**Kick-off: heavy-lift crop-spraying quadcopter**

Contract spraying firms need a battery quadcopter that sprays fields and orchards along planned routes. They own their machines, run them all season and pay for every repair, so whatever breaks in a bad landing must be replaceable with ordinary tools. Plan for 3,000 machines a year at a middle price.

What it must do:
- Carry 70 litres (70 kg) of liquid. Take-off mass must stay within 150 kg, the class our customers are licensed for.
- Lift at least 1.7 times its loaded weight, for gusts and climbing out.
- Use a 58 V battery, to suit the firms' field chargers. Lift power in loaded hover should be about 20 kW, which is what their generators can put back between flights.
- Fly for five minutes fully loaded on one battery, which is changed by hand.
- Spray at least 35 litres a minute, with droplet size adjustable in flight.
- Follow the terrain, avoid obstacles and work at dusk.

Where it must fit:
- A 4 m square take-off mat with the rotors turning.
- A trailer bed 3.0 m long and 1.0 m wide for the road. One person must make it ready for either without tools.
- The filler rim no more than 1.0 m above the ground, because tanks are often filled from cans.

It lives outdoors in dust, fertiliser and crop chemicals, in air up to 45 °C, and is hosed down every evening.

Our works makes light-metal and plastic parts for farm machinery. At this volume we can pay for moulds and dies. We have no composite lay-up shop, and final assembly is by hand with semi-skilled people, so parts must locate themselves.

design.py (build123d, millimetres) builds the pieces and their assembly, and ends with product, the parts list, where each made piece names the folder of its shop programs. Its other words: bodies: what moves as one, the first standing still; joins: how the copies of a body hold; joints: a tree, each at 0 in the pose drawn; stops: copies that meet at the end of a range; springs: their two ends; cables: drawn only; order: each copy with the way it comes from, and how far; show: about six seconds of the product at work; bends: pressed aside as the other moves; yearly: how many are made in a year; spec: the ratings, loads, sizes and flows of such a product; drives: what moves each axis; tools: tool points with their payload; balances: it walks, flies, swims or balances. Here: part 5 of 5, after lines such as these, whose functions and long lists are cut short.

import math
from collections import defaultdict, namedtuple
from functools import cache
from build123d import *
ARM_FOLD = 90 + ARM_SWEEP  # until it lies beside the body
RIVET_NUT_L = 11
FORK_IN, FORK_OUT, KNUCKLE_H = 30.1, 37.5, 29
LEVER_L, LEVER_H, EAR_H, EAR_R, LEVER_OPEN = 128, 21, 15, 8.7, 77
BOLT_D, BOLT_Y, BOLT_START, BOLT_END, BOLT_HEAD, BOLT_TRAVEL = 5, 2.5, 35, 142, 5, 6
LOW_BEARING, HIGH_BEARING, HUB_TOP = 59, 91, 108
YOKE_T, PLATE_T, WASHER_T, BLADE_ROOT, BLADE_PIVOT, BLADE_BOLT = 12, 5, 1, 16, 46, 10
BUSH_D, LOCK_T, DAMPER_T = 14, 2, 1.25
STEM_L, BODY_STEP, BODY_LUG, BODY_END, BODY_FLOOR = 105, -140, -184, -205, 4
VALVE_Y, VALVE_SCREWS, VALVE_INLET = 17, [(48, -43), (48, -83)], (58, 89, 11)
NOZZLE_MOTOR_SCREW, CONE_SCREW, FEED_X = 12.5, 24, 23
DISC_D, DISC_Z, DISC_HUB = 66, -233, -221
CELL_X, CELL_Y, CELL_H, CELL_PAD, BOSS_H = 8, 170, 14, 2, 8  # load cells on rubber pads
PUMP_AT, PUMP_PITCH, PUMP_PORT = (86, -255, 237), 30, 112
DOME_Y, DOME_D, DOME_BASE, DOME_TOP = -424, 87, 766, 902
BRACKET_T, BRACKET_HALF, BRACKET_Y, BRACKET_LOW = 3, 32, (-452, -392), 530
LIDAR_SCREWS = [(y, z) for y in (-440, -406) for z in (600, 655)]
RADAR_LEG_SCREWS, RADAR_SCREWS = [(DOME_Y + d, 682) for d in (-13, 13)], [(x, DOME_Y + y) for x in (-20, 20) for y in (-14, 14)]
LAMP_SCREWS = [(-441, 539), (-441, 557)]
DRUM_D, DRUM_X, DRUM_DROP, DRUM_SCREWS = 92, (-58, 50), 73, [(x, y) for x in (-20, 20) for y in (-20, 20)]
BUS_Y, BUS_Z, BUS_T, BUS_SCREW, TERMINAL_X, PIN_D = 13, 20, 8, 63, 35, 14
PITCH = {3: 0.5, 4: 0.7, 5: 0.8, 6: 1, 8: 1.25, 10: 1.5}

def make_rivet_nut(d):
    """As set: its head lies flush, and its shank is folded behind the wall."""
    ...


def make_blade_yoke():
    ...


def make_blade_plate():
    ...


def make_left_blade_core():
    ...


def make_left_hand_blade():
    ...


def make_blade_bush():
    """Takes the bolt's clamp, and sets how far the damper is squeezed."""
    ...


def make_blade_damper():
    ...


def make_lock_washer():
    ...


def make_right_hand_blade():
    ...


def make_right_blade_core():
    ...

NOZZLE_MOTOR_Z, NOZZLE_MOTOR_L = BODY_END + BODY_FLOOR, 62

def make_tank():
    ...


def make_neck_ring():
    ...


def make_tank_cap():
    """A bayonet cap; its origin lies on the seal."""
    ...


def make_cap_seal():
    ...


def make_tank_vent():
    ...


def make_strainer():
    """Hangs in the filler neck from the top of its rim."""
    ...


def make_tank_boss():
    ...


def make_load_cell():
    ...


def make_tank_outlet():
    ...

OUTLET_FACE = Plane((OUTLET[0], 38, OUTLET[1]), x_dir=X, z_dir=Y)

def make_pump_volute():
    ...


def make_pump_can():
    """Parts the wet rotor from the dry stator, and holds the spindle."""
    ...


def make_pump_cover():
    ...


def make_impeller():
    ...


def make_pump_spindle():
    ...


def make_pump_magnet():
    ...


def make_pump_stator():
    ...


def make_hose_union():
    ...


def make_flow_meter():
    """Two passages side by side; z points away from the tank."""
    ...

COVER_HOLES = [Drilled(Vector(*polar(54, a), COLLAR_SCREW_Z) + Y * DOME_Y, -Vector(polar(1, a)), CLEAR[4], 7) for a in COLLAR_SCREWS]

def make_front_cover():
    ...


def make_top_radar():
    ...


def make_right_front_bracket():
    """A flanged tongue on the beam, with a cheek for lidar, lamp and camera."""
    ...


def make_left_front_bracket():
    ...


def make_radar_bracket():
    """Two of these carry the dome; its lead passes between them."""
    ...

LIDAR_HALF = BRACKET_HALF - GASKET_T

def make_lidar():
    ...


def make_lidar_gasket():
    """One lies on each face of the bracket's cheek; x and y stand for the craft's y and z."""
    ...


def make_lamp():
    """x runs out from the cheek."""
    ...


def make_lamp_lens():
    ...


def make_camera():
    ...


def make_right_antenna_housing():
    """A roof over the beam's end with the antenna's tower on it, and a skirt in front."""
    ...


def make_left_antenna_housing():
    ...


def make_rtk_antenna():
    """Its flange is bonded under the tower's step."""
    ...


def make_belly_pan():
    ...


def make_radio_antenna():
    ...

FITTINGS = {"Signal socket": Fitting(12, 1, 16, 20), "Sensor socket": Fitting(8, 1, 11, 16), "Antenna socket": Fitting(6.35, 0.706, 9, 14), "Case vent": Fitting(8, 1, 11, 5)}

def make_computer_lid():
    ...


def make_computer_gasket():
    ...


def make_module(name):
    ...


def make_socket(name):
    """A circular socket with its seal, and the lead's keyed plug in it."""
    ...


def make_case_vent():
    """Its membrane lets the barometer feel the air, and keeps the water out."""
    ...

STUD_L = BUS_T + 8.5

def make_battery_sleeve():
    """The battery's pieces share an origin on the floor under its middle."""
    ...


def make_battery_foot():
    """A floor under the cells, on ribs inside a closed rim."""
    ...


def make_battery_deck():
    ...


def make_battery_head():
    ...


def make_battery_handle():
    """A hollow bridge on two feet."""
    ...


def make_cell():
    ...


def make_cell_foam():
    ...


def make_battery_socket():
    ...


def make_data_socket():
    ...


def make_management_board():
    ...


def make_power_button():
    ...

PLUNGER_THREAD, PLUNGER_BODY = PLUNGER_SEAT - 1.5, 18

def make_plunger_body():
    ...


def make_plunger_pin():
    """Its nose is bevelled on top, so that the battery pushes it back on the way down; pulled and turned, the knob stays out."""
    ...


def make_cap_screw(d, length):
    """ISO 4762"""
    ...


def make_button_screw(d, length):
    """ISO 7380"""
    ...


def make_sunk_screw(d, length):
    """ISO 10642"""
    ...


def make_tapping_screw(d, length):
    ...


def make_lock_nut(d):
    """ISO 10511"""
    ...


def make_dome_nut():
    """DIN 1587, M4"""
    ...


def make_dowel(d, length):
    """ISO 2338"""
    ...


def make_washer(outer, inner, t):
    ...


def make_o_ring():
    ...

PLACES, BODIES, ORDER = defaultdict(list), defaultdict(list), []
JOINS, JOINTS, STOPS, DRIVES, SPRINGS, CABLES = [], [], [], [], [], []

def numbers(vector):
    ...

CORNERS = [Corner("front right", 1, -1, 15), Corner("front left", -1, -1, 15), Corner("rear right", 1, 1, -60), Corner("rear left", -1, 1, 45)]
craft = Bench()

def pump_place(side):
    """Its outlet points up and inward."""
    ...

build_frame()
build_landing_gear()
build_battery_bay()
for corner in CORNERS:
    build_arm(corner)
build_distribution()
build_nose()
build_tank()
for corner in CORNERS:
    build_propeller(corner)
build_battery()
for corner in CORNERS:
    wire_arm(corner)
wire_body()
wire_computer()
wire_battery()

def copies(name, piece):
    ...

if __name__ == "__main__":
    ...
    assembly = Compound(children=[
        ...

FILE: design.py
        *copies("Signal socket", make_socket("Signal socket")),  # Signal socket
        *copies("Sensor socket", make_socket("Sensor socket")),  # Sensor socket
        *copies("Antenna socket", make_socket("Antenna socket")),  # Antenna socket
        *copies("Case vent", make_case_vent()),  # Case vent
        *copies("Vision module", make_module("Vision module")),  # Vision module
        *copies("Link radio", make_module("Link radio")),  # Link radio
        *copies("Inertial unit", make_module("Inertial unit")),  # Inertial unit
        *copies("Computer gasket", make_computer_gasket()),  # Computer gasket
        *copies("Computer lid", make_computer_lid()),  # Computer lid
        *copies("Belly pan", make_belly_pan()),  # Belly pan
        *copies("Radio antenna", make_radio_antenna()),  # Radio antenna
        *copies("Right front bracket", make_right_front_bracket()),  # Right front bracket
        *copies("Lidar gasket", make_lidar_gasket()),  # Lidar gasket
        *copies("Lidar", make_lidar()),  # Lidar
        *copies("Camera", make_camera()),  # Camera
        *copies("Left front bracket", make_left_front_bracket()),  # Left front bracket
        *copies("Lamp", make_lamp()),  # Lamp
        *copies("Lamp lens", make_lamp_lens()),  # Lamp lens
        *copies("Top radar", make_top_radar()),  # Top radar
        *copies("Radar bracket", make_radar_bracket()),  # Radar bracket
        *copies("Right antenna housing", make_right_antenna_housing()),  # Right antenna housing
        *copies("RTK antenna", make_rtk_antenna()),  # RTK antenna
        *copies("Left antenna housing", make_left_antenna_housing()),  # Left antenna housing
        *copies("Front cover", make_front_cover()),  # Front cover
        *copies("Tank", make_tank()),  # Tank
        *copies("Tank boss", make_tank_boss()),  # Tank boss
        *copies("Load cell", make_load_cell()),  # Load cell
        *copies("Load cell pad", make_washer(24, 6.4, CELL_PAD)),  # Load cell pad
        *copies("Tank outlet", make_tank_outlet()),  # Tank outlet
        *copies("Flow meter", make_flow_meter()),  # Flow meter
        *copies("Neck ring", make_neck_ring()),  # Neck ring
        *copies("Strainer", make_strainer()),  # Strainer
        *copies("Tank cap", make_tank_cap()),  # Tank cap
        *copies("Cap seal", make_cap_seal()),  # Cap seal
        *copies("Tank vent", make_tank_vent()),  # Tank vent
        *copies("Pump can", make_pump_can()),  # Pump can
        *copies("Pump stator", make_pump_stator()),  # Pump stator
        *copies("Impeller", make_impeller()),  # Impeller
        *copies("Pump magnet", make_pump_magnet()),  # Pump magnet
        *copies("Pump spindle", make_pump_spindle()),  # Pump spindle
        *copies("Pump cover", make_pump_cover()),  # Pump cover
        *copies("Pump seal", make_o_ring()),  # Pump seal
        *copies("Pump volute", make_pump_volute()),  # Pump volute
        *copies("Hose union", make_hose_union()),  # Hose union
        *copies("Blade yoke", make_blade_yoke()),  # Blade yoke
        *copies("Blade bush", make_blade_bush()),  # Blade bush
        *copies("Friction washer", make_washer(36, BUSH_D + 0.2, WASHER_T)),  # Friction washer
        *copies("Right hand blade", make_right_hand_blade()),  # Right hand blade
        *copies("Right blade core", make_right_blade_core()),  # Right blade core
        *copies("Blade damper", make_blade_damper()),  # Blade damper
        *copies("Blade plate", make_blade_plate()),  # Blade plate
        *copies("Lock washer", make_lock_washer()),  # Lock washer
        *copies("Left hand blade", make_left_hand_blade()),  # Left hand blade
        *copies("Left blade core", make_left_blade_core()),  # Left blade core
        *copies("Battery sleeve", make_battery_sleeve()),  # Battery sleeve
        *copies("Battery foot", make_battery_foot()),  # Battery foot
        *copies("Cell", make_cell()),  # Cell
        *copies("Cell foam", make_cell_foam()),  # Cell foam
        *copies("Data socket", make_data_socket()),  # Data socket
        *copies("Plunger body", make_plunger_body()),  # Plunger body
        *copies("Plunger pin", make_plunger_pin()),  # Plunger pin
        *copies("Battery deck", make_battery_deck()),  # Battery deck
        *copies("Battery socket", make_battery_socket()),  # Battery socket
        *copies("Management board", make_management_board()),  # Management board
        *copies("Battery head", make_battery_head()),  # Battery head
        *copies("Power button", make_power_button()),  # Power button
        *copies("Battery handle", make_battery_handle()),  # Battery handle
        *copies("Button screw M6x45", make_button_screw(6, 45)),  # Button screw M6x45
        *copies("Cap screw M3x6", make_cap_screw(3, 6)),  # Cap screw M3x6
        *copies("Cap screw M3x8", make_cap_screw(3, 8)),  # Cap screw M3x8
        *copies("Cap screw M3x12", make_cap_screw(3, 12)),  # Cap screw M3x12
        *copies("Cap screw M4x8", make_cap_screw(4, 8)),  # Cap screw M4x8
        *copies("Cap screw M4x10", make_cap_screw(4, 10)),  # Cap screw M4x10
        *copies("Cap screw M4x12", make_cap_screw(4, 12)),  # Cap screw M4x12
        *copies("Cap screw M4x14", make_cap_screw(4, 14)),  # Cap screw M4x14
        *copies("Cap screw M4x30", make_cap_screw(4, 30)),  # Cap screw M4x30
        *copies("Cap screw M4x35", make_cap_screw(4, 35)),  # Cap screw M4x35
        *copies("Cap screw M4x40", make_cap_screw(4, 40)),  # Cap screw M4x40
        *copies("Cap screw M5x8", make_cap_screw(5, 8)),  # Cap screw M5x8
        *copies("Cap screw M5x12", make_cap_screw(5, 12)),  # Cap screw M5x12
        *copies("Cap screw M5x16", make_cap_screw(5, 16)),  # Cap screw M5x16
        *copies("Cap screw M5x20", make_cap_screw(5, 20)),  # Cap screw M5x20
        *copies("Cap screw M5x55", make_cap_screw(5, 55)),  # Cap screw M5x55
        *copies("Cap screw M5x80", make_cap_screw(5, 80)),  # Cap screw M5x80
        *copies("Cap screw M6x20", make_cap_screw(6, 20)),  # Cap screw M6x20
        *copies("Cap screw M6x25", make_cap_screw(6, 25)),  # Cap screw M6x25
        *copies("Cap screw M6x30", make_cap_screw(6, 30)),  # Cap screw M6x30
        *copies("Cap screw M6x60", make_cap_screw(6, 60)),  # Cap screw M6x60
        *copies("Cap screw M6x65", make_cap_screw(6, 65)),  # Cap screw M6x65
        *copies("Cap screw M6x70", make_cap_screw(6, 70)),  # Cap screw M6x70
        *copies("Cap screw M6x85", make_cap_screw(6, 85)),  # Cap screw M6x85
        *copies("Cap screw M6x120", make_cap_screw(6, 120)),  # Cap screw M6x120
        *copies("Cap screw M6x140", make_cap_screw(6, 140)),  # Cap screw M6x140
        *copies("Cap screw M8x20", make_cap_screw(8, 20)),  # Cap screw M8x20
        *copies("Cap screw M10x35", make_cap_screw(10, 35)),  # Cap screw M10x35
        *copies("Dome nut M4", make_dome_nut()),  # Dome nut M4
        *copies("Dowel 4x20", make_dowel(4, 20)),  # Dowel 4x20
        *copies("Dowel 6x65", make_dowel(6, 65)),  # Dowel 6x65
        *copies("Lock nut M4", make_lock_nut(4)),  # Lock nut M4
        *copies("Lock nut M5", make_lock_nut(5)),  # Lock nut M5
        *copies("Lock nut M6", make_lock_nut(6)),  # Lock nut M6
        *copies("Lock nut M8", make_lock_nut(8)),  # Lock nut M8
        *copies("Lock nut M10", make_lock_nut(10)),  # Lock nut M10
        *copies("Rivet nut M4", make_rivet_nut(4)),  # Rivet nut M4
        *copies("Rivet nut M5", make_rivet_nut(5)),  # Rivet nut M5
        *copies("Sunk screw M3x8", make_sunk_screw(3, 8)),  # Sunk screw M3x8
        *copies("Sunk screw M3x10", make_sunk_screw(3, 10)),  # Sunk screw M3x10
        *copies("Sunk screw M4x14", make_sunk_screw(4, 14)),  # Sunk screw M4x14
        *copies("Tapping screw 2.2x6.5", make_tapping_screw(2.2, 6.5)),  # Tapping screw 2.2x6.5
        *copies("Tapping screw 3.5x13", make_tapping_screw(3.5, 13)),  # Tapping screw 3.5x13
        *copies("Tapping screw 3.5x19", make_tapping_screw(3.5, 19)),  # Tapping screw 3.5x19
        *copies("Tapping screw 4.8x19", make_tapping_screw(4.8, 19)),  # Tapping screw 4.8x19
    ])


def made(name, material, finish, **more):
    return {name: {"folder": name.lower().replace(" ", "_"), "material": material, "finish": finish, **more}}


def bought(name, what, material, finish, grams, **more):
    return {name: {"bought": what, "material": material, "finish": finish, "grams": grams, **more}}


def thread(male, d, start, end, pitch=None):
    return {"male": male, "d": d, "pitch": pitch or PITCH[d], "from": numbers(start), "to": numbers(end)}


DIE_CAST, EXTRUDED, SHEET, NYLON, FILLED_PP = "aluminium A380", "aluminium 6061-T6", "aluminium 5052-H32", "PA6-GF30", "PP-GF30"
BLACK, DARK, BLACK_PLASTIC, GREY, BLUE = "#141416 paint", "#26262a paint", "#17171a plastic", "#595c68 plastic", "#1859b0 plastic"
LIFT_MOTOR = "frameless brushless outrunner motor 160 x 43, stator 146 x 34, 36 slots and 42 magnets, 58 rpm/V, 58 V, 7 kW (14 kW for 5 s), resin coated, leads with bullet plugs"
PUMP_MOTOR = "frameless brushless motor 58 x 26 with potted driver and sealed rotor, 58 V 240 W"
DISC_MOTOR = "sealed brushless motor 35 x 62, 58 V 350 W, 14000 rpm, stainless bearings"
PLUNGER = "spring latch plunger M16 x 1.5, bevelled pin 8, with rest position, stainless"
STANDARDS = {"Cap screw": "ISO4762", "Button screw": "ISO7380", "Sunk screw": "ISO10642", "Tapping screw": "TAPPING", "Lock nut": "ISO10511", "Dome nut": "DIN1587", "Dowel": "ISO2338"}
# Every screw that goes into metal has a patch of thread locker, which its standard's name leaves out
PIECES = {name: {"bought": f"{STANDARDS[kind]} {size}", "material": "stainless steel 304", "finish": "blackened steel"}
          for name in PLACES for kind, _, size in [name.rpartition(" ")] if kind in STANDARDS}

for entry in [
    *[made(name, EXTRUDED, BLACK) for name in ("Front beam", "Rear beam", "Right rail", "Left rail", "Rail flange", "Front crossbar", "Rear crossbar", "Battery guide", "Blade yoke", "Blade plate")],
    *[made(name, EXTRUDED, DARK) for name in ("Wear sleeve", "Front mount sleeve", "Rear mount sleeve")],
    made("Battery sleeve", "aluminium 6063-T6", DARK),
    *[made(name, DIE_CAST, DARK) for name in ("Leg socket", "Tee front", "Tee back", "Knuckle", "Nozzle clamp", "Saddle block")],
    *[made(name, DIE_CAST, BLACK) for name in ("Leg post", "Latch lever", "Motor base", "Bell cap", "Controller case", "Controller lid", "Computer case", "Rear radar bracket", "Radar shaft bracket")],
    *[made(name, NYLON, BLACK_PLASTIC) for name in ("Transport clamp", "Arm band", "Pod skid", "Nozzle stem")],
    *[made(name, NYLON, BLACK_PLASTIC) for name in ("Left hand blade", "Right hand blade", "Left blade core", "Right blade core")],
    *[made(name, FILLED_PP, BLACK_PLASTIC) for name in ("Pump volute", "Pump cover", "Feed cone", "Spray disc")],
    *[made(name, "PBT-GF30", BLACK_PLASTIC) for name in ("Pump can", "Impeller")],
    *[made(name, "ASA", GREY) for name in ("Left pod shell", "Right pod shell", "Right antenna housing", "Left antenna housing")],
    *[made(name, SHEET, BLACK) for name in ("Right front bracket", "Left front bracket", "Radar bracket", "Belly pan", "Computer lid")],
    *[made(name, "rubber EPDM", "black rubber") for name in ("Controller gasket", "Computer gasket", "Lidar gasket", "Lead seal", "Jaw pad")],
    *[made(name, "FR4", "green") for name in ("Controller board", "Computer board", "Power board")],
    *[made(name, NYLON + " V0", BLACK_PLASTIC) for name in ("Distribution case", "Distribution lid", "Battery deck")],
    *[made(name, NYLON + " V0", "#45474d plastic") for name in ("Battery foot", "Battery handle")],
    made("Battery head", "PC-ABS V0", BLUE),
    made("Hinge root", "aluminium 7075-T6", BLACK),
    made("Distribution gasket", "foam", "black rubber"),
    made("Front cover", "ASA", BLUE),
    made("Nozzle body", DIE_CAST, "#123f7c paint"),
    made("Leg frame", EXTRUDED, BLACK),
    made("Latch bolt", "stainless steel 304", "stainless steel"),
    made("Latch spring", "stainless steel 304", "stainless steel"),
    made("Latch knob", NYLON, "#d8621c plastic"),
    made("Motor shaft", "alloy steel 42CrMo4", "blackened steel"),
    *[made(name, EXTRUDED, "aluminium") for name in ("Outer spacer", "Inner spacer")],
    made("Bus bar", "copper", "tin"),
    made("Tank", "HDPE", "#d2d2cb plastic"),
    made("Neck ring", "HDPE", "#d2d2cb plastic"),
    made("Tank cap", "PP", "#6f7078 plastic"),
    bought("Front arm tube", "carbon-epoxy tube 58 x 53 with an insulating outer glass ply, cut, chamfered, drilled and sealed, 852 long", "carbon fibre", "#1b1b1d plastic", 575),
    bought("Rear arm tube", "carbon-epoxy tube 58 x 53 with an insulating outer glass ply, cut, chamfered, drilled and sealed, 830 long", "carbon fibre", "#1b1b1d plastic", 560),
    bought("Hinge pin", "shoulder screw 12 x 75 M10, class 12.9, zinc flake coated", "alloy steel 42CrMo4", "blackened steel", 92, threads=[thread(True, 10, (0, 0, -2 * FORK_OUT), (0, 0, -2 * FORK_OUT - 16))]),
    bought("Latch pin", "centre-grooved pin ISO 8742 8 x 40, stainless", "stainless steel 303", "stainless steel", 16),
    *[bought(f"Rivet nut M{d}", f"rivet nut M{d}, small head, knurled, stainless", "stainless steel 304", "stainless steel", 0.35 * d, set=True,
             threads=[thread(False, d, (0, 0, -5), (0, 0, -RIVET_NUT_L))]) for d in (4, 5)],
    bought("Sealing washer", "bonded seal M4, 4.5 x 7 x 1", "stainless steel 304", "stainless steel", 0.15),
    bought("Sealing washer M5", "bonded seal M5, 5.7 x 9 x 1", "stainless steel 304", "stainless steel", 0.25),
    bought("Gap pad", "self-adhesive insulating thermal gap pad 68 x 59 x 2, 8 W/mK, 30 Shore 00", "rubber ACM", "dark grey plastic", 17),
    bought("Rail sleeve", "spacer sleeve 6.3 x 9 x 27.5", "aluminium", "aluminium", 2.5),
    bought("Beam sleeve", "spacer sleeve 6.3 x 9 x 47", "aluminium", "aluminium", 4),
    bought("Cable grommet", "push-in grommet for a 10 hole and a 4 cable", "rubber EPDM", "black rubber", 0.7),
    bought("Hose grommet", "push-in grommet for a 20 hole", "rubber EPDM", "black rubber", 0.7),
    bought("Harness grommet", "open grommet for a 25 hole", "rubber EPDM", "black rubber", 1.5),
    bought("Lead grommet", "sealing grommet for a 13 hole and a cable of 7 to 8", "rubber EPDM", "black rubber", 1),
    bought("Pin grommet", "sealing grommet for a 17 hole and a 14 pin", "silicone", "black rubber", 0.7),
    bought("Lead terminal", "flag terminal 16 mm2, crimped and soldered in", "copper", "tin", 5.5),
    bought("Hinge bush", "flanged composite bush 12 x 14 x 9, flange 20", "steel, bronze and PTFE", "bronze", 4),
    bought("Hinge roller", "plastic spacer sleeve 12.3 x 20 x 42", "acetal (POM)", BLACK_PLASTIC, 12),
    bought("Stator", LIFT_MOTOR, "copper and electrical steel", "copper", 2190),
    bought("Magnet ring", LIFT_MOTOR, "steel and NdFeB", "#303033 paint", 840),
    {"Bearing outer ring": {"bought": "BEARING 6005"}, "Bearing inner ring": {"bought": "BEARING 6005"}},
    bought("Circlip", "bore circlip DIN 472 47 x 1.75", "spring steel", "blackened steel", 6, flexible=True),
    bought("Wave washer", "bearing preload wave washer 41.5 x 46.5, 3 high, 200 N at 1.5", "spring steel", "blackened steel", 2, flexible=True),
    bought("Shaft retainer", "thick washer 8.4 x 32 x 3, stainless", "stainless steel 304", "stainless steel", 18),
    bought("Friction washer", "nylon washer 14.2 x 36 x 1", "PA6", "white plastic", 1),
    bought("Blade damper", "rubber washer 14.2 x 36 x 1.25, 80 Shore A", "rubber NBR", "black rubber", 1.3),
    bought("Blade bush", "spacer bush 10.2 x 14 x 18, stainless", "stainless steel 304", "stainless steel", 10),
    bought("Lock washer", "wedge-lock washer pair M10, 10.7 x 16.6 x 2, stainless", "stainless steel 316", "stainless steel", 2),
    bought("Nozzle motor", DISC_MOTOR, "aluminium", BLACK, 230,
           threads=[thread(False, 3, (0, s * NOZZLE_MOTOR_SCREW, NOZZLE_MOTOR_Z), (0, s * NOZZLE_MOTOR_SCREW, NOZZLE_MOTOR_Z + 8)) for s in (1, -1)]),
    bought("Nozzle motor shaft", DISC_MOTOR, "stainless steel 316", "stainless steel", 30, threads=[thread(True, 4, (0, 0, DISC_Z + 0.3), (0, 0, DISC_Z - 4))]),
    bought("Nozzle valve", "solenoid valve 10 L/min, shut without current, with hand shut-off and 58 V 10 A motor controller", "PP-GF30", BLACK_PLASTIC, 130,
           threads=[thread(False, 4, (x, STEM_L + z, 0), (x, STEM_L + z, 6.5)) for x, z in VALVE_SCREWS]),
    bought("Hose barb", "hose tail for hose 8 x 6 with crimp ferrule, M8 x 1 with captive O-ring, stainless", "stainless steel 316", "stainless steel", 5, threads=[thread(True, 8, (0, 0, 0), (0, 0, -4), 1)]),
    bought("Hose tee", "reducing tee for hoses 12 x 9 and twice 8 x 6, with crimp ferrules", "PP-GF30", BLACK_PLASTIC, 14),
    bought("Hose union", "hose union for hose 12, M14 x 1.5 with captive O-ring", "PP-GF30", BLACK_PLASTIC, 12, threads=[thread(True, 14, (0, 0, 0), (0, 0, -9), 1.5)]),
    bought("Pump stator", PUMP_MOTOR, "copper and electrical steel", "copper", 340),
    bought("Pump magnet", PUMP_MOTOR, "NdFeB", "dark grey plastic", 70),
    bought("Pump spindle", "ceramic pump spindle 6 x 46 with thrust head", "alumina", "white plastic", 6),
    {"Pump seal": {"bought": "ORING 56x2", "material": "rubber FKM"}},
    bought("Flow meter", "electromagnetic flow meter, two channels, 1 to 25 L/min, 12 V", "PP-GF30", BLACK_PLASTIC, 190),
    bought("Tank boss", "spin-weld boss 22 with M6 insert", "HDPE", "#d2d2cb plastic", 5, threads=[thread(False, 6, (0, 0, -BOSS_H), (0, 0, 0))]),
    bought("Tank outlet", "spin-weld outlet M20 x 1.5 with captive O-ring and filter screen", "HDPE", BLACK_PLASTIC, 8, threads=[thread(True, 20, (0, 0, PUMP_PORT - 8), (0, 0, PUMP_PORT - 20), 1.5)]),
    bought("Load cell", "tension and compression load cell 24 x 12, 200 kg, bears side loads to half of that, M6 stud and hole", "stainless steel 304", "stainless steel", 40,
           threads=[thread(True, 6, (0, 0, CELL_H), (0, 0, CELL_H + 6.5)), thread(False, 6, (0, 0, CELL_PAD), (0, 0, 11))]),
    bought("Load cell pad", "rubber washer 6.4 x 24 x 2, 70 Shore A", "rubber EPDM", "black rubber", 1),
    bought("Strainer", "filler strainer basket 130, 50 mesh", "PP", "white plastic", 70),
    bought("Cap seal", "sealing ring 134 x 158 x 4, closed-cell EPDM foam", "foam", "black rubber", 6),
    bought("Tank vent", "snap-in tank breather valve 60", "PP", BLACK_PLASTIC, 22),
    bought("Top radar", "all-round radar dome 87, 12 V 10 W", "ASA", "#77787e plastic", 420,
           threads=[thread(False, 3, (x, y, DOME_BASE), (x, y, DOME_BASE + 9)) for x, y in RADAR_SCREWS] + [thread(False, 4, h.at + h.along * 5.8, h.at + h.along * 16) for h in COVER_HOLES]),
    bought("Rear radar", "rotating terrain radar 92 x 108, 12 V 12 W", "ASA", "#202023 plastic", 480, threads=[thread(False, 3, (x, y, 0), (x, y, 9)) for x, y in DRUM_SCREWS]),
    bought("Lidar", "forward lidar with dark window, Ethernet, 12 V 12 W", "aluminium", "#0c0c0e plastic", 620, threads=[thread(False, 4, (LIDAR_HALF, y, z), (LIDAR_HALF - 10, y, z)) for y, z in LIDAR_SCREWS]),
    bought("Camera", "sealed fisheye camera, 160 degrees, Ethernet, 12 V 3 W", "aluminium", BLACK, 110, threads=[thread(False, 4, (s * BRACKET_HALF, y, z), (s * 22, y, z)) for s in (1, -1) for y, z in LAMP_SCREWS]),
    bought("Lamp", "sealed LED flood lamp, 12 V 7 W", "aluminium", BLACK, 55),
    bought("Lamp lens", "sealed LED flood lamp, 12 V 7 W", "PC", "white plastic", 3),
    bought("RTK antenna", "helical RTK satellite antenna 38 x 36", "ABS", BLACK_PLASTIC, 30),
    bought("Radio antenna", "stub antenna 2.4 GHz with M8 stud", "ABS", BLACK_PLASTIC, 20, threads=[thread(True, 8, (0, 0, 0), (0, 0, 11))]),
    bought("Relay antenna", "relay antenna puck 52 with tube saddle", "ABS", BLACK_PLASTIC, 45),
    *[bought(name, what, "brass", BLACK_PLASTIC, grams, threads=[thread(True, FITTINGS[name].d, (0, 0, 0), (0, 0, -6), FITTINGS[name].pitch)]) for name, what, grams in (
        ("Signal socket", "circular socket M12 with keyed plug, IP67, 63 V, two power pins of 20 A and four signal pins of 2 A", 14),
        ("Sensor socket", "circular socket M8 with keyed plug, IP67, shielded, eight pins of 1.5 A", 6),
        ("Antenna socket", "SMA bulkhead jack with O-ring and U.FL pigtail, and its plug, 50 ohm, IP67", 5),
        ("Case vent", "screw-in pressure vent M8 x 1 with PTFE membrane, IP67", 1))],
    bought("Link radio", "frequency-hopping data link module 2.4 GHz, three antenna jacks, Ethernet and serial, 12 V 6 W", "aluminium", "aluminium", 35),
    bought("Vision module", "vision computer module with three Ethernet ports that feed their sensors, and CAN, 12 V 8 W", "aluminium", "aluminium", 40),
    bought("Inertial unit", "inertial measuring unit on its own vibration dampers, CAN, 5 V 1 W", "aluminium", "aluminium", 16),
    bought("Converter pad", "self-adhesive thermal gap pad 52 x 84 x 1.5, 3 W/mK", "acrylic elastomer", "dark grey plastic", 14, flexible=True),
    bought("Stud terminal", "crimp terminal 16 mm2 with M6 stud, 150 A, 300 A for 30 s", "copper", "tin", 12, threads=[thread(True, 6, (0, 0, STUD_L), (0, 0, 3))]),
    bought("Battery terminal", "contact pin 14 mm, 500 A, 1200 A for 30 s, M8 stud", "copper", "silver", 58, threads=[thread(True, 8, (0, 0, 0), (0, 0, -BUS_T))]),
    bought("Battery socket", "louvred contact socket 14 mm that floats 1 mm in its sleeve, 500 A, 1200 A for 30 s", "copper", "silver", 42),
    bought("Data plug", "sealed blind-mate signal plug 8 mm, four rings", "PBT-GF30", BLACK_PLASTIC, 5),
    bought("Data socket", "floating blind-mate signal socket 8 mm, four rings", "PBT-GF30", BLACK_PLASTIC, 6),
    bought("Plunger body", PLUNGER, "stainless steel 303", "stainless steel", 35, threads=[thread(True, 16, (0, 0, 0), (0, 0, -PLUNGER_THREAD), 1.5)]),
    bought("Plunger pin", PLUNGER, "stainless steel 303", BLACK_PLASTIC, 25),
    bought("Cell", "lithium polymer cell 3.7 V 45 Ah, 13 x 120 x 258", "lithium cell", "aluminium", 1180),
    bought("Cell foam", "self-adhesive cell compression pad 120 x 254 x 2", "foam", "dark grey plastic", 9),
    bought("Management board", "battery management module 14S, 58 V 500 A (1100 A for 5 s), with cut-off switch, fuse, balancer, thermistors and CAN", "aluminium", BLACK, 420),
    bought("Power button", "sealed push button 16, snap-in, with charge lamp", "PC", BLACK_PLASTIC, 8),
]:
    PIECES.update(entry)

ROTORS = {c.rotor: -c.hand for c in CORNERS}
SPRAYING = [j["joint"] for j in DRIVES if j["joint"] not in ROTORS]
product = {
    "name": "Agricultural spraying quadcopter",
    "yearly": 3000,
    "pieces": PIECES,
    "bodies": dict(BODIES),
    "joins": JOINS,
    "joints": JOINTS,
    "stops": STOPS,
    "springs": SPRINGS,
    "bends": [[f"Jaw pad-{1 + (c.end > 0) + 2 * (c.side < 0)}", c.wear_sleeve] for c in CORNERS],
    "drives": DRIVES,
    "balances": True,
    "tools": [{"on": "Tank-1", "at": [0, 0, 560], "payload_kg": 70}],
    # Rails
    #   58.8 V full and 52 V under load; 400 A in loaded hover, 1050 A for seconds: 14 cells, management module (cut-off switch, fuse, a tap to every cell,
    #     two thermistors), three 16 mm2 leads a pole, two contact pins, two copper bus bars. Its CAN reaches the computer by the data plug and the right supply lead.
    #   58 V spray, right and left, 19 A each: a 25 A fuse each on the power board, two 2.5 mm2 cores of that side's supply lead, then a fuse for each load in the computer.
    #   58 V feed, right and left, 1.3 A each: a 5 A fuse each on the power board, and cores of their own in the supply leads. No spray load hangs on them.
    #   12 V flight, 1 A: its own converter in the computer, fed from both feeds through diodes, and backed by rail A. 5 V and 3.3 V are made from it.
    #   12 V A and B, 2.5 A each: a 40 W converter on each feed, and a fuse for each load. All three converters bear 160 V, and lie on the case's finned floor.
    # Loads
    #   Four lift motors, each 95 A in hover, 150 A at its rating and held to 260 A for seconds (155, 210 and 335 A in the phases): each has its controller on the arm, fed by a red and a black
    #     16 mm2 lead from the bus bars, and commanded by its own lead on the flight CAN. No brake or encoder: the angle comes from the phase currents and voltages.
    #     The three 10 mm2 phase leads part at 8 mm bullet plugs in the pod, and are drawn in one length
    #   Four disc motors, 7 A at most, and four valves, 0.3 A: driver in each valve's case; a lead each with 58 V (10 A fuse) and the payload CAN, a short lead on to the motor.
    #   Two pumps, 4.6 A each: driver potted with the stator; a lead each with 58 V (7 A fuse) and the payload CAN, down the tank's front.
    #   Top radar, rear radar, flow meter (rail A, payload CAN), two lamps (A and B), four load cells (3.3 V, summed into one amplifier): a lead and a socket each.
    #   Lidar and camera: a lead each with 12 V and Ethernet to the vision module (rail B), which passes the video to the link radio (flight rail) by Ethernet.
    #   Two RTK antennas: coaxial leads to the receivers on the board. Two radio antennas and the relay antenna: coaxial leads to the link radio.
    # Stop: the battery's button opens the module's switch and cuts every drive; the remote stops the motors; the valves shut without current.
    "cables": CABLES,
    "order": ORDER + craft.steps,
    "show": [{"move": {name: 540 * way for name, way in ROTORS.items()}, "seconds": 1},
             {"move": {**{name: 2160 * way for name, way in ROTORS.items()}, **{name: -3600 if "disc" in name else 3600 for name in SPRAYING}}, "seconds": 2.5, "steady": True},
             {"move": {c.rotor: 2520 * ROTORS[c.rotor] + 90 - c.blades for c in CORNERS}, "seconds": 0.8},
             {"move": {f"{c.name} blade {k}": angle for c in CORNERS for k, angle in ((1, -90), (2, 90))}, "seconds": 0.6},
             {"move": {f"{c.name} bolt": BOLT_TRAVEL for c in CORNERS}, "seconds": 0.2},
             {"move": {f"{c.name} lever": LEVER_OPEN for c in CORNERS}, "seconds": 0.3},
             *[{"move": {c.arm: ARM_FOLD for c in pair}, "seconds": 0.8} for pair in (CORNERS[:2], CORNERS[2:])]],
    "spec": {"grams": 84000, "volts": 58, "watts": 20000,
             "loads": [{"on": f"Motor base-{k + 1}", "newtons": 716, "way": numbers(CORNERS[k].up), "at": numbers((CORNERS[k].tip * Pos(Z=HUB_TOP)).position)} for k in (0, 2)],
             "flows": [{"of": "water", "bar": 2, "bore": 8, "in": numbers((place * Pos(Z=PUMP_PORT - 10)).position), "out": numbers((place * OUTLET_FACE.location * Pos(Z=25)).position)}
                       for place in map(pump_place, (1, -1))]},
}
